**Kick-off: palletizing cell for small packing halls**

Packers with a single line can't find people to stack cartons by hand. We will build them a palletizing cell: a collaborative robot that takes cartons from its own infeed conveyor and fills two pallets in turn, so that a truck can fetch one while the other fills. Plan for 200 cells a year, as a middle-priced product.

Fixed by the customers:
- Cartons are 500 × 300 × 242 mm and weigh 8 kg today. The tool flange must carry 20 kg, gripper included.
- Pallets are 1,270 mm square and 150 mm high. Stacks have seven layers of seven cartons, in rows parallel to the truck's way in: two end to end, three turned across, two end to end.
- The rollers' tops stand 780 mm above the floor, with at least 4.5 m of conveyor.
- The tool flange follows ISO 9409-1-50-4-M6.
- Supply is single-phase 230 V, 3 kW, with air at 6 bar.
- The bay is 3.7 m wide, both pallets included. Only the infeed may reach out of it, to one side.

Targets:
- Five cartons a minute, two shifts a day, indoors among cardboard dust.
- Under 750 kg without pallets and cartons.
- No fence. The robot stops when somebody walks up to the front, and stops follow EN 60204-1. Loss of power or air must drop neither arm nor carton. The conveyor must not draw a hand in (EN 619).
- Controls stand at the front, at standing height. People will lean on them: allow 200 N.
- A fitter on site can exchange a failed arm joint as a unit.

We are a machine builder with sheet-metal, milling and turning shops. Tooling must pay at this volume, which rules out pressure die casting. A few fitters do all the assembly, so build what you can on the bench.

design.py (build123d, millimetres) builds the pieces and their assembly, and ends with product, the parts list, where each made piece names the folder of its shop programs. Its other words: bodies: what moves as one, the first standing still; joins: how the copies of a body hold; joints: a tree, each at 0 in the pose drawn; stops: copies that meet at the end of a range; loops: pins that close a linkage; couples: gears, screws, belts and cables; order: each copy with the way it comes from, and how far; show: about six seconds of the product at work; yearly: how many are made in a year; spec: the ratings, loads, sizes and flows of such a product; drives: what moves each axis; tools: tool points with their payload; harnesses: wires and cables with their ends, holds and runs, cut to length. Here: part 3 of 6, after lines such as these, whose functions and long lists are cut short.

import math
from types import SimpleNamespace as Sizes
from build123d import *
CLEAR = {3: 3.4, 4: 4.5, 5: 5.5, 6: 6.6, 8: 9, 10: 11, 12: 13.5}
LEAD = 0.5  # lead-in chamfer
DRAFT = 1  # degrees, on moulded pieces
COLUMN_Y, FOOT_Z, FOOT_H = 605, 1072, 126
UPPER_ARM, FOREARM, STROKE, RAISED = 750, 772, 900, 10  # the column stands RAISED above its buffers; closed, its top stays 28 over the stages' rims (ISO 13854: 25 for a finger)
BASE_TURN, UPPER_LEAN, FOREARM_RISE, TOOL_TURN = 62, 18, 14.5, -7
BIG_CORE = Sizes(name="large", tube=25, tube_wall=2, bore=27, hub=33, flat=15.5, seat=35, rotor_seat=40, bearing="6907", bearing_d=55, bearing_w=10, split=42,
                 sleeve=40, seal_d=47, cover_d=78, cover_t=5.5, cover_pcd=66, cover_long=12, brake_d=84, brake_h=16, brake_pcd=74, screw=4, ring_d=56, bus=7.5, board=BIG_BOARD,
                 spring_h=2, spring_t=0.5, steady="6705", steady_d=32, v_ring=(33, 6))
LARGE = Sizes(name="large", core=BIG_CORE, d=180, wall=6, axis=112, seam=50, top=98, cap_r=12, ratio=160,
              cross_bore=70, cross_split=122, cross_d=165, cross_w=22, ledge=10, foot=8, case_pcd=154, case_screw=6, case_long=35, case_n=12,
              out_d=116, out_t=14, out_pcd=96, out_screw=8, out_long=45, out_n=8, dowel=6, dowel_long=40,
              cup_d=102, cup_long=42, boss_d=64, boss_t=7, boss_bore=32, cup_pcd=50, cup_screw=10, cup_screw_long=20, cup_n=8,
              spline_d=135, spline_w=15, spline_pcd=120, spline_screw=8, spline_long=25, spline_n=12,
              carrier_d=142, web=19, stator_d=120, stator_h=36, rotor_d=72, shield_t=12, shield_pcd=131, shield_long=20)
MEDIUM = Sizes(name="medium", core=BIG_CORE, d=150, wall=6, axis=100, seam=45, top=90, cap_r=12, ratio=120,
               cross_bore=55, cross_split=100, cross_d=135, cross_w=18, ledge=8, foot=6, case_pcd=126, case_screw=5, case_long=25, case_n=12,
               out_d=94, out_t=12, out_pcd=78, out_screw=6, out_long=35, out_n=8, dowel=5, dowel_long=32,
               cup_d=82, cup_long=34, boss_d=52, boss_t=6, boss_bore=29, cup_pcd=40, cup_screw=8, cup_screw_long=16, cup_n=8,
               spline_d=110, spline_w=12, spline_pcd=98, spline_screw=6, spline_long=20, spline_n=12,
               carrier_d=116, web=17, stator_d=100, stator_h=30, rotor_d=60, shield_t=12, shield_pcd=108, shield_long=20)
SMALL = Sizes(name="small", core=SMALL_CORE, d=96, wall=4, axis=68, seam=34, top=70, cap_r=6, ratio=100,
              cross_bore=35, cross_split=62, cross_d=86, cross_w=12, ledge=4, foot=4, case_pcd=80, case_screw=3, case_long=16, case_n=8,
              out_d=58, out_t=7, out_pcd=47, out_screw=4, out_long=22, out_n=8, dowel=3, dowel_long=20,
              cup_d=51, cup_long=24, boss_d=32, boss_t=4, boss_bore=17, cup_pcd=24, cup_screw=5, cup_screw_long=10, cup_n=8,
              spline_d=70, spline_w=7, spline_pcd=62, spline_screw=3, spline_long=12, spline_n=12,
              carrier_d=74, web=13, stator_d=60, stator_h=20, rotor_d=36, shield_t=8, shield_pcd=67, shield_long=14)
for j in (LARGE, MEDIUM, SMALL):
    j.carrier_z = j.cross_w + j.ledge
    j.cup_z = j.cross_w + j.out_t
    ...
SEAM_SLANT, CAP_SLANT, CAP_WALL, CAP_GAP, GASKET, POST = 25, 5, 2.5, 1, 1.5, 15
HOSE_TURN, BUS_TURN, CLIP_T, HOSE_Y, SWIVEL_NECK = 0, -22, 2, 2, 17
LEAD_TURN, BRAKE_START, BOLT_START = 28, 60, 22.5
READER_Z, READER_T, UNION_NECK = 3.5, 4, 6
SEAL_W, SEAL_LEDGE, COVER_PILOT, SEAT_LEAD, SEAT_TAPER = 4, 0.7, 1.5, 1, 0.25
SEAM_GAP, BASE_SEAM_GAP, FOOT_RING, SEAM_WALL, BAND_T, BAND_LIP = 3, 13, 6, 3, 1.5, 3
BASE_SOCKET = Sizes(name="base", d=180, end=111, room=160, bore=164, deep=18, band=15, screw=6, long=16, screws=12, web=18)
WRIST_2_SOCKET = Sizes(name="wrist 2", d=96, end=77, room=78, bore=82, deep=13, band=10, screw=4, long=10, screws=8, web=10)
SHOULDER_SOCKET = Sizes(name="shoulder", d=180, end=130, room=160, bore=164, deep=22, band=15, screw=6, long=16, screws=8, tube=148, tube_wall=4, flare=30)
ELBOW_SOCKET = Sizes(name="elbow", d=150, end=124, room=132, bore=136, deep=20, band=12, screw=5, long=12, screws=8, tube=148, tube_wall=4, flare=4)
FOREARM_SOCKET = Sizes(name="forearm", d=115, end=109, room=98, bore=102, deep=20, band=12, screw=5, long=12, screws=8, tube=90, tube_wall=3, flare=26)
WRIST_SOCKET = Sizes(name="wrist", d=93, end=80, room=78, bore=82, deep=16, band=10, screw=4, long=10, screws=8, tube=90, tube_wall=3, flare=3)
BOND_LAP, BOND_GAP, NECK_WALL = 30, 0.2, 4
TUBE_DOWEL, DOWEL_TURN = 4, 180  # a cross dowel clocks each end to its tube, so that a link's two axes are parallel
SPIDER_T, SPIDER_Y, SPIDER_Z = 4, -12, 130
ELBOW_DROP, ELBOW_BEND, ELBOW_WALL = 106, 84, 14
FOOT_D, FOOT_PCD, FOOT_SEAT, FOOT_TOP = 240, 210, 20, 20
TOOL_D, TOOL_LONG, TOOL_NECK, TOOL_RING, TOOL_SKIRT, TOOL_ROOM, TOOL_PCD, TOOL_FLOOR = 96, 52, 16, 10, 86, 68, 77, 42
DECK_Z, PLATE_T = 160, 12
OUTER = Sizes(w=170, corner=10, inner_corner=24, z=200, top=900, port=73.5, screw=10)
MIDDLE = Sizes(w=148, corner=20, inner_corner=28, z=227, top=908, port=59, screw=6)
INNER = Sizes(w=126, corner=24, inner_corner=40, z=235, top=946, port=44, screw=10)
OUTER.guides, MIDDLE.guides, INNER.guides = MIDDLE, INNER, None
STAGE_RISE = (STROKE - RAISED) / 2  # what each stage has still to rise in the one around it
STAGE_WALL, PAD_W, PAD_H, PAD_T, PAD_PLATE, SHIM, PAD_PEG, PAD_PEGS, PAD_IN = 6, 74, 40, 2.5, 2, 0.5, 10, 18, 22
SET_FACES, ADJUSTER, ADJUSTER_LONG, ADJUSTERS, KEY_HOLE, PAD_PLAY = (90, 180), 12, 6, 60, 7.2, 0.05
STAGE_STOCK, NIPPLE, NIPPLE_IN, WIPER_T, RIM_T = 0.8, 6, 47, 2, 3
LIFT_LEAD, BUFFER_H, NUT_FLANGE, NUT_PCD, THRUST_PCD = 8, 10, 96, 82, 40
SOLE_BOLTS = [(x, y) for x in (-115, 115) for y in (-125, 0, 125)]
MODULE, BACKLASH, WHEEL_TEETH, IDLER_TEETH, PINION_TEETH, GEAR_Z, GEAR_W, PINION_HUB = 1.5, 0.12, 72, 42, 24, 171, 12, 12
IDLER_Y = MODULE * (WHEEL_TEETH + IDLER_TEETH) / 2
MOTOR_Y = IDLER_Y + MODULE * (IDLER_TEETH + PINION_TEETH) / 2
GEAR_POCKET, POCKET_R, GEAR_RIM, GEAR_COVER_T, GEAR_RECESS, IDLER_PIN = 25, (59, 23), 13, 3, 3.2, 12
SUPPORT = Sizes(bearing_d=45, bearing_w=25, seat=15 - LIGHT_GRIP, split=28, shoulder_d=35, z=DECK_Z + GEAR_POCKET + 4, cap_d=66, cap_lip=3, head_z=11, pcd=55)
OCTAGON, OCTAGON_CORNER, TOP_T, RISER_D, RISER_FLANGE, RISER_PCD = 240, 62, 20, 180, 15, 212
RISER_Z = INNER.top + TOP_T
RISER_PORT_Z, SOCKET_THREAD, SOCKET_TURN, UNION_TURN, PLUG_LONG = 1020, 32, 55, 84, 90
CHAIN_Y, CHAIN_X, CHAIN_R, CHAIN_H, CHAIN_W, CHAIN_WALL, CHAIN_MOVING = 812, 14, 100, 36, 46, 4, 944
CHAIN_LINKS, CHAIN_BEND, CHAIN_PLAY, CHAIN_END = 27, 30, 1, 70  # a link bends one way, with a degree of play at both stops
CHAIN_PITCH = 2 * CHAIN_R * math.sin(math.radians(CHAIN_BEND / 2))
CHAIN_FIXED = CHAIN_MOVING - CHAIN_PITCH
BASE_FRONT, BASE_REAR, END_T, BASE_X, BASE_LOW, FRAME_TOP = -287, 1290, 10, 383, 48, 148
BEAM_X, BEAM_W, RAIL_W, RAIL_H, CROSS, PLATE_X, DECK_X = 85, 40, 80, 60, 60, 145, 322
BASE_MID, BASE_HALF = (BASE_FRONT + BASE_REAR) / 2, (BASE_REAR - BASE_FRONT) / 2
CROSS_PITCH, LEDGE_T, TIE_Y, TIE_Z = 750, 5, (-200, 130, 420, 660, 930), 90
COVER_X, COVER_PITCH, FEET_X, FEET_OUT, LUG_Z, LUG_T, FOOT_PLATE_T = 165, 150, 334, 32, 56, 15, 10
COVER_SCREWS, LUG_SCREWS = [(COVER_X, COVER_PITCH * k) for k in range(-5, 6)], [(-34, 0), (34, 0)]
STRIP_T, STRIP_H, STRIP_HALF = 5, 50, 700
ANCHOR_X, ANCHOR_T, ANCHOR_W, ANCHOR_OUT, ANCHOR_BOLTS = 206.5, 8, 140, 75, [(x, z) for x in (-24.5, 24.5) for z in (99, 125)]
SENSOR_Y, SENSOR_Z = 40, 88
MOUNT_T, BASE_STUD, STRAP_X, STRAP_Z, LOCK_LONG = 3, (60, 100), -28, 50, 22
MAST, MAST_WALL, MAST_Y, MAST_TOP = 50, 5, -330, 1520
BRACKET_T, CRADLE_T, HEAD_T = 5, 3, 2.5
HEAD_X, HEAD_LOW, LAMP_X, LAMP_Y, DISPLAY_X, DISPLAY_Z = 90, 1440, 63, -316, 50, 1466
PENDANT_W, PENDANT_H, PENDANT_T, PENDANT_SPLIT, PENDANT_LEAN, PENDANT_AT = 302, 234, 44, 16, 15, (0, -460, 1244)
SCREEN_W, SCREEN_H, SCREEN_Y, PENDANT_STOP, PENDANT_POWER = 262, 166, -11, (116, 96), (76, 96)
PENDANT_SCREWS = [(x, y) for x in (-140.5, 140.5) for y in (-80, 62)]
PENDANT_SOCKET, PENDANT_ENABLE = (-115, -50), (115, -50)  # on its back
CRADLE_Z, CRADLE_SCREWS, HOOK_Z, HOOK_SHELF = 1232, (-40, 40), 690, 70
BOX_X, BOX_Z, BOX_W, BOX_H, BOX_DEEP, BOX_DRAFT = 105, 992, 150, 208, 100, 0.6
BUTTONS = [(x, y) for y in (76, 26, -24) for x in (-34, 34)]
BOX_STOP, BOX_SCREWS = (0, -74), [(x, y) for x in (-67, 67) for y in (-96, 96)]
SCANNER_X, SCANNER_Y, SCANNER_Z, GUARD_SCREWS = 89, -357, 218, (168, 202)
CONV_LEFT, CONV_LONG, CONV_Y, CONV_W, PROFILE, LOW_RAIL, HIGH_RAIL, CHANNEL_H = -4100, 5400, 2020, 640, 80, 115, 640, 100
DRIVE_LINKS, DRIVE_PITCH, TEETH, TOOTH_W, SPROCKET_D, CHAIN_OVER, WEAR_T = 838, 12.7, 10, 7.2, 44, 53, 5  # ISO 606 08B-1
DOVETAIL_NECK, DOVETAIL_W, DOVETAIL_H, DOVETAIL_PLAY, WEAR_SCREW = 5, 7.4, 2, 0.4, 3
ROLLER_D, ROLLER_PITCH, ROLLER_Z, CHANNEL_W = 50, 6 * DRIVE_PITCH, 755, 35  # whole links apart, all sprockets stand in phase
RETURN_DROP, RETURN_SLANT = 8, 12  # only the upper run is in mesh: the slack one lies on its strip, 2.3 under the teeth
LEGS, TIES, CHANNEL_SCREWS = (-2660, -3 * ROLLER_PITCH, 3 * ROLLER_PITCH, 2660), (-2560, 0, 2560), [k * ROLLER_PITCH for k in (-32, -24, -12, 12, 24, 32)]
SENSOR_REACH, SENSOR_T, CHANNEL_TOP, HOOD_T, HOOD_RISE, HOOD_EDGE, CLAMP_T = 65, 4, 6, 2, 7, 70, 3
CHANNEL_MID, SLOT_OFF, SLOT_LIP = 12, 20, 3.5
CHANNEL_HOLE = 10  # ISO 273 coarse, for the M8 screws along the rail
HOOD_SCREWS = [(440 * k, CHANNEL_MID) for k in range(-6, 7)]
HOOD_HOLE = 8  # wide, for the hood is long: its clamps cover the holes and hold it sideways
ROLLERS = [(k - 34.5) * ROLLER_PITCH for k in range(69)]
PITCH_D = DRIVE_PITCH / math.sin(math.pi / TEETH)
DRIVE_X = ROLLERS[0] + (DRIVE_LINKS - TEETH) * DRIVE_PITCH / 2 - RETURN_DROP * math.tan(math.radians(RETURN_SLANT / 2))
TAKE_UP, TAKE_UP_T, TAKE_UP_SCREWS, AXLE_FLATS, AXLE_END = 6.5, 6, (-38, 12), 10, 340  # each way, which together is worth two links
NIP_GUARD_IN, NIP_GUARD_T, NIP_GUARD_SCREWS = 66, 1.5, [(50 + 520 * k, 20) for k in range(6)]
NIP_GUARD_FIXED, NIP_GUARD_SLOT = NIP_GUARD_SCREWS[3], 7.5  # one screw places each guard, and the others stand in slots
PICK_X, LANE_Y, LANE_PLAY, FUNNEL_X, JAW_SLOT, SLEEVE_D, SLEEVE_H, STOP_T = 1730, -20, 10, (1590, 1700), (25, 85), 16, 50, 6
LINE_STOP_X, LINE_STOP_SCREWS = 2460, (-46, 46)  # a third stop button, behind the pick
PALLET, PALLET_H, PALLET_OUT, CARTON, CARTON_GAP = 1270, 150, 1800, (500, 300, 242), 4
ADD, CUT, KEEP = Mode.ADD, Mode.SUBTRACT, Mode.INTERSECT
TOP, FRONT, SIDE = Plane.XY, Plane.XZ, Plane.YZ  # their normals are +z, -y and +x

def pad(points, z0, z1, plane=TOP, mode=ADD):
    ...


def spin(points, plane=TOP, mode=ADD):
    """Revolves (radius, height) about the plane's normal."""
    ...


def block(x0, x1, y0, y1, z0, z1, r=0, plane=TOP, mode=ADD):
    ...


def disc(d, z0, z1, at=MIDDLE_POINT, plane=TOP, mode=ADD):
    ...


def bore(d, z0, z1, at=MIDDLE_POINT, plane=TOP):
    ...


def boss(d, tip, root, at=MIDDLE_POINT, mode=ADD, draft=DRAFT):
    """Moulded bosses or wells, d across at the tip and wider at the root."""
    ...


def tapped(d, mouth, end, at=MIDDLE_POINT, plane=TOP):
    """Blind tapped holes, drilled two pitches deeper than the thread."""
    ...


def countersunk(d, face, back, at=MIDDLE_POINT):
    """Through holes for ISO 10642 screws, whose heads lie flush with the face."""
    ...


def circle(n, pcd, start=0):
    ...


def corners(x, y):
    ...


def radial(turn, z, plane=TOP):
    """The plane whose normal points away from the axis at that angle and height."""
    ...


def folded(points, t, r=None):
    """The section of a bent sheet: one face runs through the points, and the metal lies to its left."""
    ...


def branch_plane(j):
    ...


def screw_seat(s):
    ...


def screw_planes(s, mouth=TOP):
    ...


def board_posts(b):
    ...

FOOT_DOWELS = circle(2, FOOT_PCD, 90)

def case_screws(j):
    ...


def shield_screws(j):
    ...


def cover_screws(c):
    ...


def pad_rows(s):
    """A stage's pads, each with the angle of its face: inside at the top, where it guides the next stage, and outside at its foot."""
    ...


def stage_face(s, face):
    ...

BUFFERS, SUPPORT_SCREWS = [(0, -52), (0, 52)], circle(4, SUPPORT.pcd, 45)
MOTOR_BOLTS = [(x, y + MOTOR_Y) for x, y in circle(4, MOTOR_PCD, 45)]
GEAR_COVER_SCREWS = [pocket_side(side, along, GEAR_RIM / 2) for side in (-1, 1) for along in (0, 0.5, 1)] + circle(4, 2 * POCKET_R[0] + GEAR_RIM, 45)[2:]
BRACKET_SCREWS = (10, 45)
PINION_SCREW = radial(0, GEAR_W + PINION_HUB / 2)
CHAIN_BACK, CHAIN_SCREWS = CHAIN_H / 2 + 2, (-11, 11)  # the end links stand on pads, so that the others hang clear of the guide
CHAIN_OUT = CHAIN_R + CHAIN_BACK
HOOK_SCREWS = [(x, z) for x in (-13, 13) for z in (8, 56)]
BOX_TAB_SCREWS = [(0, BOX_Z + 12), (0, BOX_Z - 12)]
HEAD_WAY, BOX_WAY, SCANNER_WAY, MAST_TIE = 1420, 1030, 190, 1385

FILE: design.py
def make_mast_head():
    with BuildPart() as head:
        pad(folded([(-MAST / 2, HEAD_LOW), (-MAST / 2, MAST_TOP), (46, MAST_TOP)], HEAD_T), -HEAD_X, HEAD_X, SIDE)
        pad([(-HEAD_X, HEAD_LOW, 10), (HEAD_X, HEAD_LOW, 10), (HEAD_X, MAST_TOP + 5), (-HEAD_X, MAST_TOP + 5)], -50, 50, FRONT, KEEP)
        bore(22.5, MAST_TOP, MAST_TOP + HEAD_T, [(x, LAMP_Y - MAST_Y) for x in (-LAMP_X, LAMP_X)])
        for x in (-DISPLAY_X, DISPLAY_X):
            block(x - 15.5, x + 15.5, DISPLAY_Z - 15.5, DISPLAY_Z + 15.5, 0, 50, 0.5, FRONT, CUT)
    return head.part


def make_dome_lamp():
    with BuildPart() as lamp:
        spin([(0, -12), (11, -12), (11, 0), (24, 0), (24, 4), (22, 4), (22, 7), (26, 7), (26, 62, 25), (0, 62)])
    return lamp.part


def make_pressure_display():
    with BuildPart() as display:
        block(-18, 18, -18, 18, 0, 6, 2)
        block(-23, 23, -7, 7, 0, 4, 1)
        block(-15.4, 15.4, -15.4, 15.4, -22, 0, 1)
        pad([(-16, -HEAD_T - 0.1), (16, -HEAD_T - 0.1), (15, -8), (-15, -8)], -5, 5, FRONT)
        block(-13, 13, -6, 12, 5, 6, mode=CUT)
        for x in (-9, 0, 9):
            block(x - 3.5, x + 3.5, -15, -10, 6, 7, 1)  # keys
    return display.part


PENDANT = Pos(PENDANT_AT) * Rot(90 - PENDANT_LEAN, 0, 0)
ON_MAST = Pos(0, MAST_Y, 0)


def make_cradle_tray():
    low, back = -PENDANT_H / 2, -PENDANT_T
    with BuildPart() as tray:
        pad(folded([(70, back), (low, back), (low, 0.5), (low + 20, 0.5)], 2), -95, 95, SIDE)
        block(-48, 48, low - 5, low + 25, back + 10, 5, mode=CUT)
    return tray.part


def make_cradle_arm():
    with BuildPart() as arm:
        pad(folded([(55, -130), (55, -MAST / 2), (-55, -MAST / 2), (-55, -130)], CRADLE_T), CRADLE_Z - 52, CRADLE_Z + 52)
        bore(CLEAR[5], 0, 40, [(0, CRADLE_Z + z) for z in CRADLE_SCREWS], FRONT)
        split(bisect_by=Plane(ON_MAST.inverse() * PENDANT * Pos(0, 0, -PENDANT_T - 2)), keep=Keep.BOTTOM)
    return arm.part


def tub(w, h, r, z_shut, z_open, wall, edge, draft=DRAFT):
    """An open shell with rounded corners, and a rounded edge at its shut face."""
    rim = Plane((0, 0, z_open), (1, 0, 0), (0, 0, z_shut - z_open))

    def body(inset, blend):
        with BuildPart() as solid:
            with BuildSketch(rim):
                RectangleRounded(w - 2 * inset, h - 2 * inset, r - inset)
            extrude(amount=abs(z_shut - z_open) - inset, taper=draft)
            fillet(solid.faces().sort_by(Axis(rim.origin, rim.z_dir))[-1].edges(), blend)
        return solid.part

    with BuildPart() as shell:
        add(body(0, edge))
        add(body(wall, edge - wall + 0.5), mode=CUT)
    return shell.part


def make_pendant_front():
    with BuildPart() as shell:
        add(tub(PENDANT_W, PENDANT_H, 22, 0, -PENDANT_SPLIT, 3, 4))
        boss(7, -PENDANT_SPLIT, -3, PENDANT_SCREWS)
        boss(2.5, -3, -PENDANT_SPLIT, PENDANT_SCREWS, CUT, 0.6)
        block(-SCREEN_W / 2, SCREEN_W / 2, SCREEN_Y - SCREEN_H / 2, SCREEN_Y + SCREEN_H / 2, -3, 0, 2, mode=CUT)
        bore(22.5, -3, 0, [PENDANT_STOP, PENDANT_POWER])
    return shell.part


def make_pendant_back():
    with BuildPart() as shell:
        add(tub(PENDANT_W, PENDANT_H, 22, -PENDANT_T, -PENDANT_SPLIT, 3, 3.5))
        boss(11, -PENDANT_SPLIT, 2 - PENDANT_T, PENDANT_SCREWS)
        bore(3.9, -PENDANT_T, 0, PENDANT_SCREWS)
        boss(7.4, -PENDANT_SPLIT - 3, -PENDANT_T, PENDANT_SCREWS, CUT)
        bore(16.2, -PENDANT_T, 0, [PENDANT_SOCKET, PENDANT_ENABLE])
    return shell.part


def make_touch_panel():
    w, h = SCREEN_W / 2, SCREEN_H / 2
    with BuildPart() as panel:
        block(-w - 5, w + 5, -h - 5, h + 5, -15, -3, 2)
        block(0.4 - w, w - 0.4, 0.4 - h, h - 0.4, -3, -0.5, 2)
    return panel.part


def make_push_button(d=29, high=13, deep=42):
    with BuildPart() as button:
        spin([(0, -14), (11, -14), (11, 0), (d / 2, 0), (d / 2, high - 3, 1), (d / 2 - 3, high - 3), (d / 2 - 3, high, 1), (0, high)])
        block(-8, 8, -7, 7, -deep, -14, 1)
    return button.part


def make_stop_button(d, deep):
    with BuildPart() as button:
        spin([(0, -14), (11, -14), (11, 0), (14, 0), (14, 8), (9, 8), (9, 14), (d / 2, 14), (d / 2, 28, 6), (0, 28)])
        block(-8, 8, -7, 7, -deep, -14, 1)
    return button.part


def make_button_box():
    with BuildPart() as box:
        add(tub(BOX_W, BOX_H, 8, 0, -BOX_DEEP, 2.5, 2.5, BOX_DRAFT))
        boss(12, -BOX_DEEP, -2.4, BOX_SCREWS, ADD, BOX_DRAFT)
        boss(8, 3 - BOX_DEEP, 0, BOX_SCREWS, CUT, BOX_DRAFT)
        bore(CLEAR[4], -BOX_DEEP, 0, BOX_SCREWS)
        bore(22.5, -3, 0, BUTTONS + [BOX_STOP])  # IEC 60947-5-1
    return box.part


def make_box_plate():
    left, right, low, high = BOX_X - BOX_W / 2, BOX_X + BOX_W / 2, BOX_Z - BOX_H / 2, BOX_Z + BOX_H / 2
    with BuildPart() as plate:
        pad([(left, low, 8), (right, low, 8), (right, high, 8), (left, high, 8), (left, BOX_Z + 28, 3), (-12, BOX_Z + 28, 8), (-12, BOX_Z - 28, 8), (left, BOX_Z - 28, 3)], 0, BRACKET_T, FRONT)
        bore(CLEAR[5], 0, BRACKET_T, BOX_TAB_SCREWS, FRONT)
        bore(4, 0, BRACKET_T, [(BOX_X + x, BOX_Z + z) for x, z in BOX_SCREWS], FRONT)
        bore(22, 0, BRACKET_T, [(BOX_X - 22, BOX_WAY)], FRONT)
    return plate.part


def make_grommet(hole, wall, thick):
    r = hole / 2
    with BuildPart() as grommet:
        spin([(r - thick, 2), (r + 2, 2, 1), (r + 2, 0), (r, 0), (r, -wall), (r + 1, -wall), (r - 0.5, -wall - 2), (r - thick, -wall - 2)])
    return grommet.part


def make_tie_mount():
    with BuildPart() as mount:
        block(-10, 10, -10, 10, 0, 2, 2)
        block(-5, 5, -3, 3, 2, 6)
        block(-2.5, 2.5, -3, 3, 2, 4, mode=CUT)
    return mount.part


def make_cable_hook():
    y = -MAST / 2
    with BuildPart() as hook:
        pad(folded([(y, 0), (y, HOOK_SHELF), (y - 32, HOOK_SHELF), (y - 32, HOOK_SHELF + 46)], CRADLE_T), -20, 20, SIDE)
        bore(CLEAR[4], 0, CRADLE_T - y, HOOK_SCREWS, FRONT)
    return hook.part


def make_scanner_guard():
    y, top = SCANNER_Y - 50 - MAST_Y, SCANNER_Z - 3
    with BuildPart() as guard:
        pad(folded([(130, y), (24, y), (24, -MAST / 2), (-10, -MAST / 2)], BRACKET_T), 157, top)
        pad([(-10, 157), (130, 157, 40), (130, top), (-10, top)], 0, 100, FRONT, KEEP)
        bore(CLEAR[5], 0, 40, [(0, z) for z in GUARD_SCREWS], FRONT)
    return guard.part


def make_scanner_cradle():
    with BuildPart() as cradle:
        pad(folded([(-53, 34), (-53, -3), (53, -3), (53, 34)], 3), -40, 53, FRONT)
        bore(CLEAR[5], -60, 60, [(y, 22) for y in (-28, 22)], SIDE)
        bore(24, -3, 0, [(0, 22)])
    return cradle.part


def make_scanner():
    with BuildPart() as scanner:
        block(-50, 50, 0, 41, -50, 52, 4, FRONT)
        spin([(0, 41), (30, 41), (44, 66, 20), (46, 86, 2), (0, 88)])
        block(-46, 46, 3, 9, 51, 52, 1, FRONT, CUT)  # status light
        for side in (-1, 1):
            bore(5, side * 40, side * 50, [(y, 22) for y in (-28, 22)], SIDE)
    return scanner.part


# ---------------------------------------------------------------- conveyor, pallets and cartons

def slotted_profile(z0, z1, plane=TOP):
    """80 x 80 profile with two 8 mm slots a side, eight voids and a core for M12."""
    a = PROFILE / 2
    with BuildSketch(plane.offset(z0)) as section:
        RectangleRounded(PROFILE, PROFILE, 3)
        with PolarLocations(0, 4):
            with Locations((a - 2, -SLOT_OFF), (a - 2, SLOT_OFF)):
                Rectangle(6, 8, mode=CUT)
            with Locations((a - SLOT_LIP - 3.5, -SLOT_OFF), (a - SLOT_LIP - 3.5, SLOT_OFF)):
                Rectangle(7, 15, mode=CUT)
            with Locations((14.5, 14.5)):
                RectangleRounded(25, 25, 2, mode=CUT)
            with Locations((a - 6.5, a - 6.5)):
                RectangleRounded(7, 7, 1.5, mode=CUT)
        with PolarLocations(25, 4):
            RectangleRounded(7, 18, 1)
        RectangleRounded(18, 18, 1)
        Circle(5.125, mode=CUT)
    extrude(section.sketch, amount=z1 - z0, dir=plane.z_dir)


def make_conveyor_rail(upper):
    with BuildPart() as rail:
        slotted_profile(-CONV_LONG / 2, CONV_LONG / 2, SIDE)
        bore(CLEAR[12], -PROFILE, PROFILE, [(x, 0) for x in LEGS])
        bore(CLEAR[12], -PROFILE, PROFILE, [(x, 0) for x in TIES], FRONT)
        if upper:
            tapped(8, PROFILE / 2, PROFILE / 2 - 14, [(x, 0) for x in CHANNEL_SCREWS])
            for side in (-1, 1):
                bore(12, side * CONV_LONG / 2, side * (CONV_LONG / 2 - 24), plane=SIDE)
    return rail.part


def make_conveyor_strut(long):
    with BuildPart() as strut:
        slotted_profile(0, long)
        bore(12, 0, 36)
        bore(12, long - 36, long)
    return strut.part


def make_sensor_bracket():
    with BuildPart() as bracket:
        block(-14, 14, -14.5, SENSOR_REACH + 14, 0, SENSOR_T, 2)
        bore(CLEAR[8], 0, SENSOR_T)
        bore(18, 0, SENSOR_T, [(0, SENSOR_REACH)])
    return bracket.part


def make_slot_nut():
    """For the profiles' 8 mm slot; z = 0 is the profile's face."""
    with BuildPart() as nut:
        block(-11, 11, -7, 7, -SLOT_LIP - 6.5, -SLOT_LIP)
        bore(8, -SLOT_LIP - 6.5, 0)
    return nut.part


ROLLER_HALF = CONV_W / 2 - CHANNEL_W + 10
SPROCKET_Y, AXLE_H = ROLLER_HALF - 32, ROLLER_Z - HIGH_RAIL - PROFILE / 2
STOP_X = PICK_X + CARTON[1] / 2
POST_X, POST_Y = (FUNNEL_X[1] - 10, STOP_X - 30, STOP_X + 25), CONV_W / 2 - CHANNEL_MID  # two posts under each jaw, and one under each end of the stop
STOP_SCREWS = [(x, side * POST_Y) for side in (-1, 1) for x in POST_X]
WEAR_IN = CONV_W / 2 - SPROCKET_Y


def dovetail(y, z, up=1, play=0):
    """The section of the rib that holds a wear strip, or with play of the strip's groove."""
    neck, tip = (DOVETAIL_NECK + play) / 2, (DOVETAIL_W + play) / 2
    return [(y + up * a, z + up * b, r) for a, b, r in ((neck, 0, 0), (tip, DOVETAIL_H, 0.4), (-tip, DOVETAIL_H, 0.4), (-neck, 0, 0))]

def make_side_channel(drive_side):
    """y = 0 is its outer face; the inner web carries the rollers' axles, and on the drive side a rib carries the chain's return run and its guard."""
    w, h, half, side = CHANNEL_W - 10, CHANNEL_H, CONV_LONG / 2, -1 if drive_side else 1
    rib, shelf, top = NIP_GUARD_IN, WEAR_IN - 6, AXLE_H - CHAIN_OVER / 2 - RETURN_DROP - WEAR_T
    toe = [(rib, 0), (rib, top), *dovetail(WEAR_IN, top), (shelf, top), (shelf, top - 3), (rib - 5, top - 3), (rib - 5, 4)] if drive_side else [(54, 0), (54, 4)]
    with BuildPart() as channel:
        pad([(0, 0), *toe, (w, 4), (w, h, 2), (0, h, 2)], -half, half, SIDE)
        bore(6, h - CHANNEL_TOP, h, [(side * x, CHANNEL_MID) for x in POST_X])
        if drive_side:
            bore(5, h - CHANNEL_TOP, h, HOOD_SCREWS)
            bore(WEAR_SCREW, top - 3, top + DOVETAIL_H, [(0, WEAR_IN)])
            bore(4, -rib, 5 - rib, [(end * x, z) for end in (-1, 1) for x, z in NIP_GUARD_SCREWS], FRONT)
        block(3, w - 3, 4, h - CHANNEL_TOP, -half, half, 1, SIDE, CUT)
        bore(12.2, -w, 4 - w, [(side * x, AXLE_H) for x in ROLLERS], FRONT)
        bore(12 + 2 * TAKE_UP, -w, 0, [(side * DRIVE_X, AXLE_H)], FRONT)
        bore(CHANNEL_HOLE, 0, 4, [(x, PROFILE / 2) for x in CHANNEL_SCREWS])
        bore(CLEAR[12], 0, 4, [(x, PROFILE / 2) for x in LEGS])
    return channel.part


def make_chain_hood():
    """Covers the conveyor's chain and sprockets."""
    t, rise, edge, high = HOOD_T, CHANNEL_W - 10, HOOD_EDGE, HOOD_RISE
    with BuildPart() as hood:
        pad([(2, 0), (rise, 0), (rise, high), *dovetail(WEAR_IN, high, -1), (edge - t, high), (edge - t, 2), (edge, 2), (edge, high + t, 2),
             (rise - t, high + t, 2), (rise - t, t), (2, t)], -CONV_LONG / 2, CONV_LONG / 2, SIDE)
        bore(WEAR_SCREW, high - DOVETAIL_H, high + t, [(0, WEAR_IN)])
        bore(HOOD_HOLE, 0, t, HOOD_SCREWS)
        bore(SLEEVE_D + 1, 0, t, [(-x, CHANNEL_MID) for x in POST_X])
    return hood.part


def make_nip_guard():
    """Half of the wall that shuts the chain off from the gaps between the rollers. The sprockets pass its holes, which the rollers' ends then cover"""
    hole = SPROCKET_D + 2
    with BuildPart() as guard:
        block(0.5, CONV_LONG / 2 - 0.5, 2, CHANNEL_H + HOOD_RISE - 1, 0, NIP_GUARD_T, 2, FRONT)
        bore(hole, 0, NIP_GUARD_T, [(x, AXLE_H) for x in ROLLERS if x > 0], FRONT)
        bore(CLEAR[4], 0, NIP_GUARD_T, [NIP_GUARD_FIXED], FRONT)
        with BuildSketch(FRONT):
            with Locations(*[at for at in NIP_GUARD_SCREWS if at != NIP_GUARD_FIXED]):
                SlotOverall(NIP_GUARD_SLOT, CLEAR[4])
            with Locations((DRIVE_X, AXLE_H)):
                SlotCenterToCenter(2 * TAKE_UP, hole)
        extrude(amount=NIP_GUARD_T, mode=CUT)
    return guard.part


def make_hood_clamp():
    """Holds the hood down over the chain; z = 0 lies on the hood's foot."""
    t, rise, edge, high = CLAMP_T, CHANNEL_W - 10 - HOOD_T - 0.5, HOOD_EDGE + 0.5, HOOD_RISE
    with BuildPart() as clamp:
        pad([(2, 0), (rise, 0), (rise, high), (edge, high), (edge, 0), (edge + t, 0), (edge + t, high + t, 3), (rise - t, high + t, 3), (rise - t, t), (2, t)], -18, 18, SIDE)
        bore(CLEAR[5], 0, t, [(0, CHANNEL_MID)])
    return clamp.part


def make_wear_strip():
    with BuildPart() as strip:
        block(ROLLERS[0], DRIVE_X, -6, 6, 0, WEAR_T)
        pad(dovetail(0, 0, play=DOVETAIL_PLAY), ROLLERS[0], DRIVE_X, SIDE, CUT)
        countersunk(WEAR_SCREW, WEAR_T, DOVETAIL_H)
    return strip.part


def make_end_cover():
    """Shuts the chain's nip at the conveyor's end; its screw goes into the rail's core."""
    y = PROFILE / 2 + 2.5
    with BuildPart() as cover:
        pad(folded([(-34, y), (0, y), (0, -y), (-34, -y)], 2), 2 - PROFILE / 2, PROFILE / 2 + CHANNEL_H + HOOD_RISE + HOOD_T)
        bore(CLEAR[12], 0, 2, plane=SIDE)
    return cover.part


def make_take_up_plate():
    """Holds the motor roller's axle by its flats, and slides along the rail's slot to tension the chain."""
    low, (left, right) = HIGH_RAIL + SLOT_OFF - ROLLER_Z, TAKE_UP_SCREWS
    with BuildPart() as plate:
        pad([(left - 12, low - 12, 4), (right + 12, low - 12, 4), (right + 12, 20, 4), (-right - 12, 20, 4), (left - 12, low + 20, 4)], 0, TAKE_UP_T, FRONT)
        bore(CLEAR[8], 0, TAKE_UP_T, [(x, low) for x in TAKE_UP_SCREWS], FRONT)
        with BuildSketch(FRONT):
            Circle(6.1)
            Rectangle(AXLE_FLATS + 0.1, 13, mode=KEEP)
        extrude(amount=TAKE_UP_T, mode=CUT)
    return plate.part


def make_lane_jaw():
    """Funnels a carton into the lane; y = 0 is its face. The other side's is the same piece, turned over."""
    (mouth, throat), (near, far), end = FUNNEL_X, JAW_SLOT, STOP_X - 2
    with BuildPart() as jaw:
        pad([(mouth, far + 15, 8), (mouth, 28, 4), (throat, 0, 100), (end, 0, 2), (end, far + 15, 8)], 0, STOP_T)
        with BuildSketch():
            with Locations(*[(x, (near + far) / 2) for x in POST_X[:2]]):
                SlotCenterToCenter(far - near, CLEAR[6], rotation=90)
        extrude(amount=STOP_T, mode=CUT)
    return jaw.part


def make_carton_stop():
    """The rollers square a carton against this bar."""
    with BuildPart() as stop:
        block(STOP_X, STOP_X + 50, -CONV_W / 2, CONV_W / 2, 0, STOP_T, 4)
        bore(CLEAR[6], 0, STOP_T, STOP_SCREWS[2::3])
    return stop.part


def make_line_stop_box():
    with BuildPart() as box:
        block(-34, 34, -34, 34, 0, 53, 6)
        block(LINE_STOP_SCREWS[0] - 10, LINE_STOP_SCREWS[1] + 10, -12, 12, 0, 6, 4)
        bore(CLEAR[8], 0, 6, [(x, 0) for x in LINE_STOP_SCREWS])
        bore(22, 11, 53)
    return box.part


def make_roller():
    """The tube with its sprocket and the outer rings of its bearings."""
    r, half = ROLLER_D / 2, ROLLER_HALF
    with BuildPart() as roller:
        disc(SPROCKET_D, SPROCKET_Y - TOOTH_W / 2, SPROCKET_Y + TOOTH_W / 2)
        bore(8.8, 0, half, circle(TEETH, PITCH_D))
        spin([(0, 4 - half), (r, 4 - half), (r, half - 45), (9, half - 45), (9, half - 4), (0, half - 4)])
        bore(12.1, -half, half)
        bore(ROLLER_D - 3, 24 - half, half - 62)
    return roller.part


def make_roller_axle(driven):
    half, end = ROLLER_HALF, AXLE_END if driven else ROLLER_HALF + 8
    with BuildPart() as axle:
        disc(12, -end, end)
        for side in (-1, 1):
            disc(18, side * (half - 3.95), side * half)
            for flat in (-1, 1) * driven:
                block(flat * AXLE_FLATS / 2, flat * 7, -7, 7, side * CONV_W / 2, side * end, mode=CUT)
        if driven:
            disc(ROLLER_D - 5, 30 - half, 0)  # motor and gearbox
    return axle.part


def chain_loop(d):
    """Round both end sprockets at that diameter, with the return run dropped."""
    half, r, slant = (DRIVE_X - ROLLERS[0]) / 2, d / 2, math.radians(RETURN_SLANT)
    x, z, low = half + r * math.sin(slant), -r * math.cos(slant), -r - RETURN_DROP
    lands = x - (z - low) / math.tan(slant)
    with BuildSketch(FRONT) as loop:
        with BuildLine():
            Line((-half, r), (half, r))
            Polyline((-x, z), (-lands, low), (lands, low), (x, z))
            for end in (-1, 1):
                ThreePointArc((end * half, r), (end * (half + r), 0), (end * x, z))
        make_face()
    return loop.sketch


def make_conveyor_chain():
    """Its pins lie on the sprockets' pitch circle. Rollers and plates are drawn as bands, open where the teeth pass"""
    inner, plate = TOOTH_W / 2 + 0.1, 1.5
    with BuildPart() as chain:
        extrude(chain_loop(CHAIN_OVER), amount=inner + 2 * plate, both=True)
        extrude(chain_loop(2 * PITCH_D - CHAIN_OVER), amount=inner + 2 * plate, both=True, mode=CUT)
        extrude(chain_loop(SPROCKET_D), amount=inner, both=True, mode=CUT)
    return chain.part


def make_castor():
    high = LOW_RAIL - PROFILE / 2
    with BuildPart() as castor:
        disc(60, -13, 13, [(18, 30)], FRONT)
        pad([(-26, high - 10), (10, 20, 6), (30, 22, 6), (26, high - 10)], -18, 18, FRONT)
        disc(58, high - 10, high)
        disc(12, high, high + PROFILE + 25)
    return castor.part


def make_pallet():
    a = PALLET / 2
    half = [(114, 0), (114, 105), (a - 115, 105), (a - 115, 0), (a, 0), (a, PALLET_H)]
    with BuildPart() as pallet:
        pad(half + [(-x, z) for x, z in half[::-1]], -a, a, FRONT)
        with BuildSketch(TOP.offset(PALLET_H)):
            with GridLocations(0, 108, 1, 11):
                Rectangle(PALLET, 22)
        extrude(amount=-22, mode=CUT)
    return pallet.part


def make_carton(size):
    with BuildPart() as carton:
        pad(corners(size[0] / 2, size[1] / 2), 0, size[2])
        chamfer(carton.edges(), 3)
    return carton.part


# ---------------------------------------------------------------- where each copy lies, and the order in which they go together

PLACES, BODIES, JOINS, JOINTS, COUPLES, DRIVES, ORDER = {}, {"frame": []}, [], [], [], [], []
HOME, FLIP = Location(), Rot(180, 0, 0)
UP, DOWN, LEFT, RIGHT, FORE, AFT = (0, 0, 1), (0, 0, -1), (-1, 0, 0), (1, 0, 0), (0, -1, 0), (0, 1, 0)
FACING = {UP: HOME, DOWN: FLIP, FORE: Rot(90, 0, 0), AFT: Rot(-90, 0, 0), RIGHT: Rot(0, 90, 0), LEFT: Rot(0, -90, 0)}


def point(frame, x=0, y=0, z=0):
    return [round(v, 4) for v in (frame * Pos(x, y, z)).position]


def way(frame, direction=UP):
    return [round(v, 6) for v in (frame * Pos(direction)).position - frame.position]


def fit(piece, place, body="frame"):
    PLACES.setdefault(piece, []).append(place)
    name = f"{piece}-{len(PLACES[piece])}"
    BODIES.setdefault(body, []).append(name)
    return name


class Bench:
    """A list of assembly steps. With a name, it is a group that is built aside."""

    def __init__(self, name=None, body="frame"):
        self.name, self.body, self.steps = name, body, [] if name else ORDER

    def put(self, names, side=UP, travel=300):
        self.steps.append({"put": names, "in_place": side} if isinstance(side, str) else {"put": names, "from": list(side), "travel": travel})
        return names

    def add(self, piece, place, side=None, travel=300, body=None, **joins):
        """One copy, which comes along its own z unless a side is given."""
        name = fit(piece, place, body or self.body)
        self.put([name], side or way(place), travel)
        for how, others in joins.items():
            JOINS.extend([name, other, how] for other in ([others] if isinstance(others, str) else others))
        return name

    def screws(self, piece, frame, points, z=0, travel=80, body=None):
        return self.put([fit(piece, frame * Pos(x, y, z), body or self.body) for x, y in points], way(frame), travel)

    def screws_at(self, piece, points, side, travel=40, slid_from=None):
        return self.put([fit(piece, Pos(p) * FACING[side], self.body) for p in points], slid_from or side, travel)

    def take(self, group, side=UP, travel=300):
        self.steps.append({"group": group.name, "steps": group.steps})
        self.put(["@" + group.name], side, travel)


cell = Bench()  # every screw in column, arm and gripper is set with thread locker; "glue" on a shaft or a seat is retaining compound, on the arm's tubes epoxy

# Base: MIG welded in a jig
centre_plate = cell.add("Centre plate", Pos(0, 0, FRAME_TOP))
beams = [cell.add("Centre beam", Pos(x, BASE_MID, (FRAME_TOP + BASE_LOW) / 2), DOWN, weld=centre_plate) for x in (-BEAM_X, BEAM_X)]
tie_bars = [cell.add("Tie bar", Pos(0, y, TIE_Z), DOWN, weld=beams) for y in TIE_Y]
rails = []
for side, hand, beam in zip((-1, 1), ("Left", "Right"), beams):
    half = Pos(0, BASE_MID, FRAME_TOP) * Rot(0, 0, 90 - 90 * side)
    members = [cell.add("Cross member", half * Pos(0, k * CROSS_PITCH, -CROSS / 2), DOWN, weld=beam) for k in (-1, 0, 1)]
    for k in (-1, 1):
        cell.add("Deck ledge", half * Pos(0, k * CROSS_PITCH / 2, 0), DOWN, weld=centre_plate)
    rails.append(cell.add(f"{hand} rail", Pos(side * (BASE_X - RAIL_W / 2), BASE_MID, BASE_LOW + RAIL_H / 2), DOWN, weld=members))
    cell.add("Guide strip", Pos(side * BASE_X - STRIP_T * (side < 0), BASE_MID, BASE_LOW + RAIL_H / 2), (side, 0, 0), weld=rails[-1])
END_FRAMES = [Pos(0, BASE_FRONT, 0), Pos(0, BASE_REAR, 0) * Rot(0, 0, 180)]
FEET = [end * Pos(x, -END_T - FEET_OUT, 0) for end in END_FRAMES for x in (-FEET_X, FEET_X)]
end_plates = [cell.add("End plate", end, way(end, FORE), weld=beams + rails) for end in END_FRAMES]
for k, foot in enumerate(FEET):
    cell.add("Foot lug", foot * Pos(0, 0, LUG_Z), weld=end_plates[k // 2])
cell.add("Chain guide", HOME, weld=centre_plate)
base_stud = cell.add("Earth stud", Pos(*BASE_STUD, DECK_Z), weld=centre_plate)
for foot in FEET:
    cell.add("Foot plate", foot * Pos(0, 0, LUG_Z - FOOT_PLATE_T), DOWN)
    cell.screws("Screw M6x20", foot * Pos(0, 0, LUG_Z - FOOT_PLATE_T) * FLIP, LUG_SCREWS, travel=30)
    cell.add("Levelling foot", foot, DOWN)
    cell.add("Foot nut", foot * Pos(0, 0, LUG_Z + LUG_T))
for side, facing in ((-1, LEFT), (1, RIGHT)):
    cell.add("Pallet sensor", Pos(side * (BASE_X - RAIL_W), SENSOR_Y, SENSOR_Z) * FACING[facing] * FLIP, travel=60)
    half = Pos(0, BASE_MID, FRAME_TOP) * Rot(0, 0, 90 - 90 * side)
    cell.add("Deck cover", half)
    cell.screws("Button screw M5x10", half, COVER_SCREWS, 3)
    cell.add("Floor bracket", Pos(side * ANCHOR_X, BASE_REAR + END_T, 0), AFT)
    cell.screws_at("Screw M8x18", [(side * ANCHOR_X + x, BASE_REAR + END_T + ANCHOR_T, z) for x, z in ANCHOR_BOLTS], AFT)

# Lifting column
COLUMN = Pos(0, COLUMN_Y, 0)
column = Bench("column")
sole = column.add("Column sole", COLUMN * Pos(0, 0, DECK_Z))
column.put([fit("Screw support", COLUMN * Pos(0, 0, SUPPORT.z)), fit("Screw support ring", COLUMN * Pos(0, 0, SUPPORT.z), "lower screw")])
column.add("Support cap", COLUMN * Pos(0, 0, OUTER.z))
column.screws("Screw M4x20", COLUMN, SUPPORT_SCREWS, OUTER.z + SUPPORT.head_z)
column.screws("Buffer", COLUMN, BUFFERS, OUTER.z)
IDLER = COLUMN * Pos(0, IDLER_Y, GEAR_Z)
idler_pin = column.add("Dowel 12x30", IDLER * Pos(0, 0, -1.5), press=sole)


def stage_bench(name, s, body):
    bench = Bench(name.lower() + " stage", body)
    stage = bench.add(name + " stage", COLUMN * Pos(0, 0, s.z))
    for face, place in pad_rows(s):
        back = SHIM - PAD_PLAY * (face in SET_FACES)
        if face in SET_FACES:
            bench.screws("Pad adjuster", COLUMN * place, circle(2, ADJUSTERS), back, 20)
        else:
            bench.add("Pad shim", COLUMN * place, travel=20)
        bench.add("Pad plate", COLUMN * place * Pos(0, 0, back), travel=20)
        bench.add("Slide pad", COLUMN * place * Pos(0, 0, back + PAD_PLATE), travel=20, press=stage)  # its pegs hold it until the next stage shuts it in
    for face in range(0, 360, 90) if s.guides else ():
        bench.add("Grease nipple", COLUMN * stage_face(s, face).location * Pos(0, s.top - NIPPLE_IN, -LEAD), travel=20, press=stage)
    return bench


inner, middle, outer = stage_bench("Inner", INNER, "carriage"), stage_bench("Middle", MIDDLE, "middle stage"), stage_bench("Outer", OUTER, "frame")
spindle, MIDDLE_PLATE = Bench("lift screw", "middle stage"), COLUMN * Pos(0, 0, MIDDLE.z - PLATE_T)
spindle.put([fit(piece, COLUMN, body) for piece, body in (("Middle ball nut", "middle stage"), ("Lower screw", "lower screw"), ("Upper screw", "upper screw"), ("Inner ball nut", "carriage"))])
spindle.add("Middle plate", MIDDLE_PLATE, DOWN)
spindle.screws("Screw M6x20", COLUMN, circle(4, NUT_PCD, 45), MIDDLE.z + 10)
middle.take(inner, DOWN, 800)
middle.take(spindle, DOWN, 800)
middle.screws("Screw M6x25", MIDDLE_PLATE * FLIP, corners(MIDDLE.port, MIDDLE.port))
column.take(middle, UP, 200)
JOINS.append(["Lower screw-1", "Screw support ring-1", "press"])
column.take(outer, UP, 800)
column.screws("Screw M10x50", COLUMN * Pos(0, 0, DECK_Z + 11) * FLIP, corners(OUTER.port, OUTER.port))
for name, s, body in (("Outer", OUTER, "frame"), ("Middle", MIDDLE, "middle stage")):
    column.add(name + " wiper", COLUMN * Pos(0, 0, s.top), body=body)
    column.add(name + " rim", COLUMN * Pos(0, 0, s.top + WIPER_T), body=body)
    column.screws("Sunk screw M4x12", COLUMN, corners(s.port, s.port), s.top + WIPER_T + RIM_T, body=body)
column.add("Screw gear", COLUMN * Pos(0, 0, GEAR_Z), DOWN, body="lower screw")
column.add("Thin nut M12", COLUMN * Pos(0, 0, GEAR_Z) * FLIP, body="lower screw")
column.put([fit("Idler ring", IDLER), fit("Idler gear", IDLER, "lift idler")], DOWN)
JOINS.append(["Idler ring-1", idler_pin, "press"])
GEAR_COVER = COLUMN * Pos(0, 0, DECK_Z + GEAR_RECESS - GEAR_COVER_T)
column.add("Gear cover", GEAR_COVER, DOWN)  # on liquid gasket
column.screws_at("Sunk screw M4x12", [point(GEAR_COVER, x, y) for x, y in GEAR_COVER_SCREWS], DOWN)
MOTOR, PINION = COLUMN * Pos(0, MOTOR_Y, OUTER.z), COLUMN * Pos(0, MOTOR_Y, GEAR_Z)
servo = Bench("lift motor", "lift rotor")
servo.put([fit("Lift motor", MOTOR), fit("Lift motor shaft", MOTOR, "lift rotor")])
servo.add("Motor pinion", PINION, DOWN)
servo.add("Set screw M5x6", PINION * PINION_SCREW.location * Pos(0, 0, 14.5), travel=20)
column.take(servo, UP, 60)
column.screws("Screw M5x18", COLUMN, MOTOR_BOLTS, OUTER.z + 8, 200)
cell.take(column)
cell.screws("Screw M10x50", COLUMN, SOLE_BOLTS, OUTER.z)

lifted = Bench(body="carriage")
lifted.add("Column top", COLUMN * Pos(0, 0, INNER.top))
lifted.screws("Screw M10x30", COLUMN, corners(INNER.port, INNER.port), RISER_Z - 11)
lifted.screws("Screw M8x35", COLUMN, circle(4, THRUST_PCD), RISER_Z)
riser = Bench("riser", "carriage")
riser.add("Riser lower flange", COLUMN * Pos(0, 0, RISER_Z))
riser.add("Riser tube", COLUMN * Pos(0, 0, RISER_Z + RISER_FLANGE), weld="Riser lower flange-1")
riser.add("Riser upper flange", COLUMN * Pos(0, 0, FOOT_Z - RISER_FLANGE), weld="Riser tube-1")
ARM_SOCKET, AIR_UNION = (COLUMN * radial(turn, RISER_PORT_Z).location * Pos(0, 0, RISER_D / 2) for turn in (SOCKET_TURN, UNION_TURN))
riser.add("Arm socket", ARM_SOCKET)
lifted.take(riser)
for x, y in circle(8, RISER_PCD, BOLT_START):
    lifted.add("Screw M8x35", COLUMN * Pos(x, y, INNER.top) * FLIP, travel=60)
lifted.add("Conduit holder", COLUMN * Pos(0, -OCTAGON / 2, INNER.top), FORE)
lifted.screws_at("Button screw M5x12", [(x, COLUMN_Y - OCTAGON / 2 - 3, INNER.top + TOP_T / 2) for x in (-30, 30)], FORE)


def chain_bends(lift):
    """The angle at each link's first pin, from the fixed end on: the bend rolls up the chain at half the lift's speed."""
    bent = 180 / CHAIN_BEND
    start = (CHAIN_LINKS - bent - 1 - lift / CHAIN_PITCH) / 2
    return [CHAIN_BEND * max(0, min(k + 0.5, start + bent) - max(k - 0.5, start)) for k in range(CHAIN_LINKS)]


pin, CHAIN_JOINTS = Pos(CHAIN_X - CHAIN_R, CHAIN_Y, CHAIN_FIXED - CHAIN_END) * Rot(0, 90, 0), []
cell.add("Chain fixed end", pin, UP, 150)
cell.screws_at("Button screw M5x8", [(CHAIN_X - CHAIN_OUT - 3, CHAIN_Y + y, CHAIN_FIXED - 12) for y in CHAIN_SCREWS], LEFT)
for k, bend in enumerate(chain_bends(0)):
    body, pin = f"chain link {k + 1}", pin * Rot(0, -bend, 0)
    cell.add("Chain link", pin, "opened", body=body)  # its cheeks are sprung over the pins of the link before
    CHAIN_JOINTS.append({"name": body, "type": "hinge", "on": f"chain link {k}" if k else "frame", "moves": body, "at": point(pin), "axis": FORE,
                         "range": [-bend - CHAIN_PLAY, CHAIN_BEND - bend + CHAIN_PLAY], "limp": True})
    pin = pin * Pos(CHAIN_PITCH, 0, 0)
lifted.add("Chain end", pin, "opened")
CHAIN_LOOP = {"between": [body, "carriage"], "at": point(pin), "axis": FORE}
lifted.add("Chain bracket", COLUMN * Pos(0, 0, INNER.top), RIGHT)
lifted.screws_at("Button screw M6x16", [(OCTAGON / 2 + BRACKET_T, COLUMN_Y + y, INNER.top + TOP_T / 2) for y in BRACKET_SCREWS], RIGHT)
lifted.screws_at("Button screw M5x10", [(CHAIN_X + CHAIN_OUT + BRACKET_T, CHAIN_Y + y, CHAIN_MOVING - 12) for y in CHAIN_SCREWS], RIGHT)
lifted.add("Arm plug", ARM_SOCKET)
ARM_FOOT = COLUMN * Pos(0, 0, FOOT_Z)
for x, y in FOOT_DOWELS:
    lifted.add("Dowel 8x24", ARM_FOOT * Pos(x, y, -14), press="Riser upper flange-1")

ON_AXIS = {"at": point(COLUMN, z=OUTER.z), "axis": UP}
JOINTS += [{"name": "lift", "type": "slide", "on": "frame", "moves": "carriage", **ON_AXIS, "range": [-RAISED, STROKE - RAISED]},
           {"name": "middle stage", "type": "slide", "on": "frame", "moves": "middle stage", **ON_AXIS, "range": [-RAISED / 2, STAGE_RISE]},
           {"name": "upper screw", "type": "hinge", "on": "middle stage", "moves": "upper screw", **ON_AXIS},
           {"name": "lower screw", "type": "hinge", "on": "frame", "moves": "lower screw", **ON_AXIS},
           {"name": "lift idler", "type": "hinge", "on": "frame", "moves": "lift idler", "at": point(IDLER), "axis": UP},
           {"name": "lift rotor", "type": "hinge", "on": "frame", "moves": "lift rotor", "at": point(MOTOR), "axis": UP}]
COUPLES += [{"follows": "upper screw", "drive": "lift", "ratio": -180 / LIFT_LEAD, "between": ["Upper screw-1", "Inner ball nut-1"], "unit": True},
            {"follows": "lower screw", "drive": "upper screw", "ratio": 1, "between": ["Lower screw-1", "Upper screw-1"], "unit": True},
            {"follows": "middle stage", "drive": "lower screw", "ratio": -LIFT_LEAD / 360, "between": ["Middle ball nut-1", "Lower screw-1"], "unit": True},
            {"follows": "lift idler", "drive": "lower screw", "ratio": -WHEEL_TEETH / IDLER_TEETH, "between": ["Idler gear-1", "Screw gear-1"]},
            {"follows": "lift rotor", "drive": "lift idler", "ratio": -IDLER_TEETH / PINION_TEETH, "between": ["Motor pinion-1", "Idler gear-1"]}]
DRIVES.append({"joint": "lift", "by": ["Lift motor-1", "Lift motor shaft-1"], "rated": 3100, "peak": 6200, "speed": 260, "brake": True})

# Arm: each joint's frame
ALONG_BRANCH = Rot(0, 90, 0)
J1 = ARM_FOOT * Pos(0, 0, FOOT_H) * Rot(0, 0, BASE_TURN)
J1_FACE = J1 * Pos(BASE_SOCKET.end + SEAM_GAP, 0, LARGE.axis) * ALONG_BRANCH
J2 = J1_FACE * Rot(0, 0, 180 + UPPER_LEAN)
J3 = J2 * Pos(UPPER_ARM, 0, LARGE.axis - MEDIUM.axis) * Rot(0, 0, 180)
ELBOW = J3 * Rot(0, 0, 90 - UPPER_LEAN + FOREARM_RISE)
J4 = ELBOW * Pos(FOREARM, 0, SMALL.axis - ELBOW_DROP) * Rot(0, 180, 0)
J5_FACE = J4 * Rot(0, 0, FOREARM_RISE - 90)
J5 = J5_FACE * (Pos(WRIST_2_SOCKET.end + SEAM_GAP, 0, SMALL.axis) * ALONG_BRANCH).inverse()
TOOL = Pos(J5.position) * Rot(0, 0, TOOL_TURN)
GRIPPER = TOOL * Pos(0, 0, -TOOL_LONG)
GUIDED = ("shoulder", "wrist 1", "wrist 2")  # here the hose ends in a swivel and does not twist


def build_joint(bench, name, j, at, face, link, housing, case, output, rating, neighbour=None):
    """One joint, built, run in and zeroed on the bench with the foot, hub, elbow or neck on its output; it is fitted and swapped whole.
    Its motor is built aside; on the bench it comes out at the cap's end, once the air union is unscrewed through the open branch."""
    c, size, rotor, out, back = j.core, j.name, name + " rotor", way(at), way(at, DOWN)
    posts = board_posts(c.board)

    def bearing(z, side):
        rings = [fit(f"Bearing {c.bearing} outer", at * Pos(0, 0, z), case), fit(f"Bearing {c.bearing} inner", at * Pos(0, 0, z), rotor)]
        return motor.put(rings, side)

    bench.add(f"Dowel {j.dowel}x{j.dowel_long}", face * Pos(j.out_pcd / 2, 0, j.cup_z - 0.4 * j.out_t - j.dowel_long), body=output, press=link)
    bench.put([fit(f"Cross bearing inner {size}", face, output), fit(f"Cross bearing outer {size}", at, case)], out)
    flange = bench.add(f"Output flange {size}", face, body=output)
    bench.screws(f"Screw M{j.out_screw}x{j.out_long}", face, circle(j.out_n, j.out_pcd, BOLT_START), j.cup_z - j.out_screw, body=output)
    tube = bench.add(f"Cable tube {size}", face, body=output, press=flange)
    cup = bench.add(f"Flexspline {size}", face, body=output)
    bench.screws(f"Screw M{j.cup_screw}x{j.cup_screw_long}", face, circle(j.cup_n, j.cup_pcd), j.cup_z + j.boss_t, 200, output)
    bench.add(f"V-ring {c.name}", face * Pos(0, 0, j.spline_z), body=output, press=tube)
    gap = BASE_SEAM_GAP if name == "base" else SEAM_GAP
    bench.add("Seam ring " + (name if name == "base" else size), face * Pos(0, 0, -gap), body=output, press=link)
    bench.add(housing, at, body=case)

    motor = Bench(name + " motor", case)
    carrier = motor.add(f"Stator carrier {size}", at)
    front = bearing(j.front_z, back)
    stator = motor.add(f"Stator {size}", at, glue=carrier)
    shaft = motor.add(f"Rotor shaft {size}", at, body=rotor, press=front[1])
    magnets = motor.add(f"Rotor {size}", at, body=rotor, glue=shaft)
    rear = bearing(j.rear_z, out)
    JOINS.extend([[front[0], carrier, "press"], [rear[1], shaft, "press"]])
    motor.add(f"Wave spring {c.name}", at * Pos(0, 0, j.rear_z + c.bearing_w))
    motor.add(f"End shield {size}", at)
    motor.screws(f"Screw M{c.screw}x{j.shield_long}", at, shield_screws(j)[1:], j.brake_z)
    web, seal = at * Pos(0, 0, j.web_z), Bench(name + " seal", case)
    motor.add(f"Seal sleeve {c.name}", web, back, body=rotor, glue=shaft)
    cover = seal.add(f"Seal cover {c.name}", web)
    seal.add(f"Lip seal {c.name}", web * Pos(0, 0, SEAL_LEDGE), press=cover)
    motor.take(seal, back)
    motor.screws(f"Sunk screw M{c.screw}x{c.cover_long}", web * FLIP, cover_screws(c), travel=120)
    cam = motor.add(f"Wave generator {size}", at, back, body=rotor, glue=shaft)
    motor.add(f"Circular spline {size}", at, back)
    motor.screws(f"Screw M{j.spline_screw}x{j.spline_long}", at * Pos(0, 0, j.spline_z) * FLIP, circle(j.spline_n, j.spline_pcd), travel=120)
    brake = motor.put([fit(f"Brake {size}", at * Pos(0, 0, j.brake_z), case), fit(f"Brake disc {size}", at * Pos(0, 0, j.brake_z), rotor)], out)
    motor.add(f"Rotor encoder ring {c.name}", at * Pos(0, 0, j.encoder_z + 0.5), body=rotor, glue=shaft)
    reader = motor.add(f"Encoder reader {c.name}", at * Pos(0, 0, j.encoder_z))
    motor.screws(f"Screw M{c.screw}x{35 if c is BIG_CORE else 25}", at, circle(3, c.brake_pcd, BRAKE_START), j.encoder_z + READER_Z + READER_T)
    bench.take(motor, out)  # before its screws are tightened, the carrier is set true to 0.02 with a dial gauge that turns with the cable tube
    bench.screws(f"Screw M{j.case_screw}x{j.case_long}", at, case_screws(j), j.carrier_z + j.foot, 300, case)
    steady = bench.put([fit(f"Bearing {c.steady} {ring}", at * Pos(0, 0, j.encoder_z + READER_Z), body) for ring, body in (("outer", case), ("inner", output))], out)
    JOINS.append([steady[0], reader, "press"])
    clip = bench.add(f"Cable clip {size}", at * Pos(0, 0, j.brake_z), body=case)
    bench.screws(f"Screw M{c.screw}x{j.shield_long}", at, shield_screws(j)[:1], j.brake_z + CLIP_T, body=case)
    port = at * branch_plane(j).offset(j.carrier_d / 2).location
    if neighbour:  # an air swivel on the neighbouring joint's axis; the hose holds its stem, which is listed with the link that clips the hose
        union = bench.put([fit("Swivel elbow", port, case), fit("Swivel elbow stem", port * Pos(0, 0, SWIVEL_NECK), neighbour)], way(port))
    else:
        union = [bench.add("Hose elbow", port, body=case)]
    ring = at * Rot(0, 0, 150) * Pos(0, 0, j.encoder_z + 8)  # its screw points over the low side of the rim
    bench.add(f"Output encoder ring {c.name}", ring, body=output)
    bench.add("Set screw M2.5x6", ring * radial(0, 2).location * Pos(0, 0, c.tube / 2 + 6), travel=16, body=output)
    bench.screws(f"Standoff M{c.screw}x{c.board.standoff}", at, posts, j.brake_z, 150, case)
    board = bench.add(f"Drive board {c.name}", at * Pos(0, 0, j.board_z), body=case)
    guide = name in GUIDED and bench.add(f"Hose guide {c.name}", at * Pos(0, 0, j.post_z - CLIP_T), body=case, glue=board)
    bench.screws(f"Standoff M{c.screw}x{POST}", at, posts, j.post_z, 150, case)

    inboard = name in ("base", "shoulder")  # here the housing turns, further out the output
    JOINTS.extend([{"name": name, "type": "hinge", "on": output if inboard else case, "moves": case if inboard else output, "at": point(at), "axis": out, "range": [-360, 360]},
                   {"name": rotor, "type": "hinge", "on": case, "moves": rotor, "at": point(at, z=j.stator_z), "axis": out}])
    COUPLES.append({"follows": rotor, "drive": name, "ratio": j.ratio if inboard else -j.ratio, "between": [cam, cup], "unit": True})
    DRIVES.append({"joint": name, "by": [stator, magnets], **dict(zip(("rated", "peak", "speed"), rating)), "brake": True})
    return Sizes(name=name, j=j, at=at, body=case, stator=stator, brake=brake[0], reader=reader, board=board, clip=clip, guide=guide, port=port, union=union)


def radial_screws(s, mouth, body, bench=cell):
    for plane in screw_planes(s):
        bench.add(f"Sunk screw M{s.screw}x{s.long}", mouth * plane.location * Pos(0, 0, screw_seat(s)), travel=25, body=body)
    return bench.add(f"Band {s.name}", mouth * Pos(0, 0, -BAND_LIP - s.band), "opened", body=body)

def build_link(piece, body, centre, link, a, b, next_group):
    near, far = centre * Pos(0, 0, a.end), centre * Pos(0, 0, link - b.end) * FLIP
    bench = Bench(body + " tube", body)
    tube = bench.add(piece, near * Pos(0, 0, a.flare))
    end = bench.add(f"Tube end {a.name}", near, way(far), glue=tube)
    if a is FOREARM_SOCKET:
        bench.add("Cable spider", centre * Pos(0, 0, SPIDER_Z), way(far), glue=end)
    bench.add(f"Tube end {b.name}", far, way(near), glue=tube)
    for s, mouth in ((a, near), (b, far)):
        bench.add("Dowel 4x8", mouth * radial(DOWEL_TURN, s.flare + BOND_LAP / 2).location * Pos(0, 0, s.tube / 2 - 8), travel=30, press=tube)
    cell.take(bench, way(near))
    radial_screws(a, near, body)
    cell.take(next_group, way(near))
    radial_screws(b, far, body)


base_bench, shoulder_bench, elbow_bench, wrist1_bench, wrist_bench = (Bench(name) for name in ("base joint", "shoulder joint", "elbow joint", "wrist 1 joint", "wrist joints"))
base_bench.add("Arm foot", ARM_FOOT, body="carriage")
base_bench.add("Foot ring", ARM_FOOT * Pos(0, 0, FOOT_H - BASE_SEAM_GAP - FOOT_RING), body="carriage", press="Arm foot-1")
base = build_joint(base_bench, "base", LARGE, J1, ARM_FOOT * Pos(0, 0, FOOT_H), "Arm foot-1", "Base housing", "turret", "carriage", (580, 840, 125), "upper arm")
lifted.take(base_bench)
foot_bolts = [fit("Screw M10x35", ARM_FOOT * Pos(x, y, FOOT_SEAT), "carriage") for x, y in circle(6, FOOT_PCD)]
for bolt, (x, y) in zip(foot_bolts, circle(6, 2 * FOOT_PCD)):  # the base is turned, with its brake released, to tighten those under its branch
    ORDER.append({"put": [bolt], "path": [[0, 0, 50], [x, y, 0]]})
shoulder_bench.add("Output hub large", J1_FACE, body="turret")
shoulder = build_joint(shoulder_bench, "shoulder", LARGE, J2, J1_FACE, "Output hub large-1", "Shoulder housing", "upper arm", "turret", (580, 840, 125))
cell.take(shoulder_bench, way(J1_FACE))
SHOULDER_ON = radial_screws(BASE_SOCKET, J1_FACE * Pos(0, 0, -SEAM_GAP), "turret")
elbow_bench.add("Forearm elbow", ELBOW, body="forearm")
elbow = build_joint(elbow_bench, "elbow", MEDIUM, J3, ELBOW, "Forearm elbow-1", "Elbow housing", "upper arm", "forearm", (280, 450, 150))
wrist_bench.add("Tool neck", TOOL, body="tool")
wrist2 = build_joint(wrist_bench, "wrist 2", SMALL, J5, TOOL, "Tool neck-1", "Wrist 2 housing", "wrist", "tool", (60, 105, 210), "forearm")
wrist1_bench.add("Output hub small", J5_FACE, body="wrist")
wrist1 = build_joint(wrist1_bench, "wrist 1", SMALL, J4, J5_FACE, "Output hub small-1", "Wrist 1 housing", "forearm", "wrist", (60, 105, 210))
wrist_bench.take(wrist1_bench, way(J5_FACE))
WRISTS_JOINED = radial_screws(WRIST_2_SOCKET, J5_FACE * Pos(0, 0, -SEAM_GAP), "wrist", wrist_bench)
JOINTS[-4:], DRIVES[-2:] = JOINTS[-2:] + JOINTS[-4:-2], DRIVES[:-3:-1]  # listed from the base outward
UPPER_LINE, FORE_LINE = J2 * Pos(0, 0, LARGE.axis) * ALONG_BRANCH, ELBOW * Pos(0, 0, -ELBOW_DROP) * ALONG_BRANCH
build_link("Upper arm tube", "upper arm", UPPER_LINE, UPPER_ARM, SHOULDER_SOCKET, ELBOW_SOCKET, elbow_bench)
build_link("Forearm tube", "forearm", FORE_LINE, FOREARM, FOREARM_SOCKET, WRIST_SOCKET, wrist_bench)
AXES = [base, shoulder, elbow, wrist1, wrist2]

tool, flange_bench = Bench(body="tool"), Bench("tool flange", "tool")
flange_bench.add("Tool flange", TOOL)
flange_bench.put([fit(piece, TOOL * Pos(0, 0, -TOOL_FLOOR), body) for piece, body in (("Air swivel", "tool"), ("Air swivel stem", "wrist"))])  # the hose holds the stem, so it is listed with the wrist
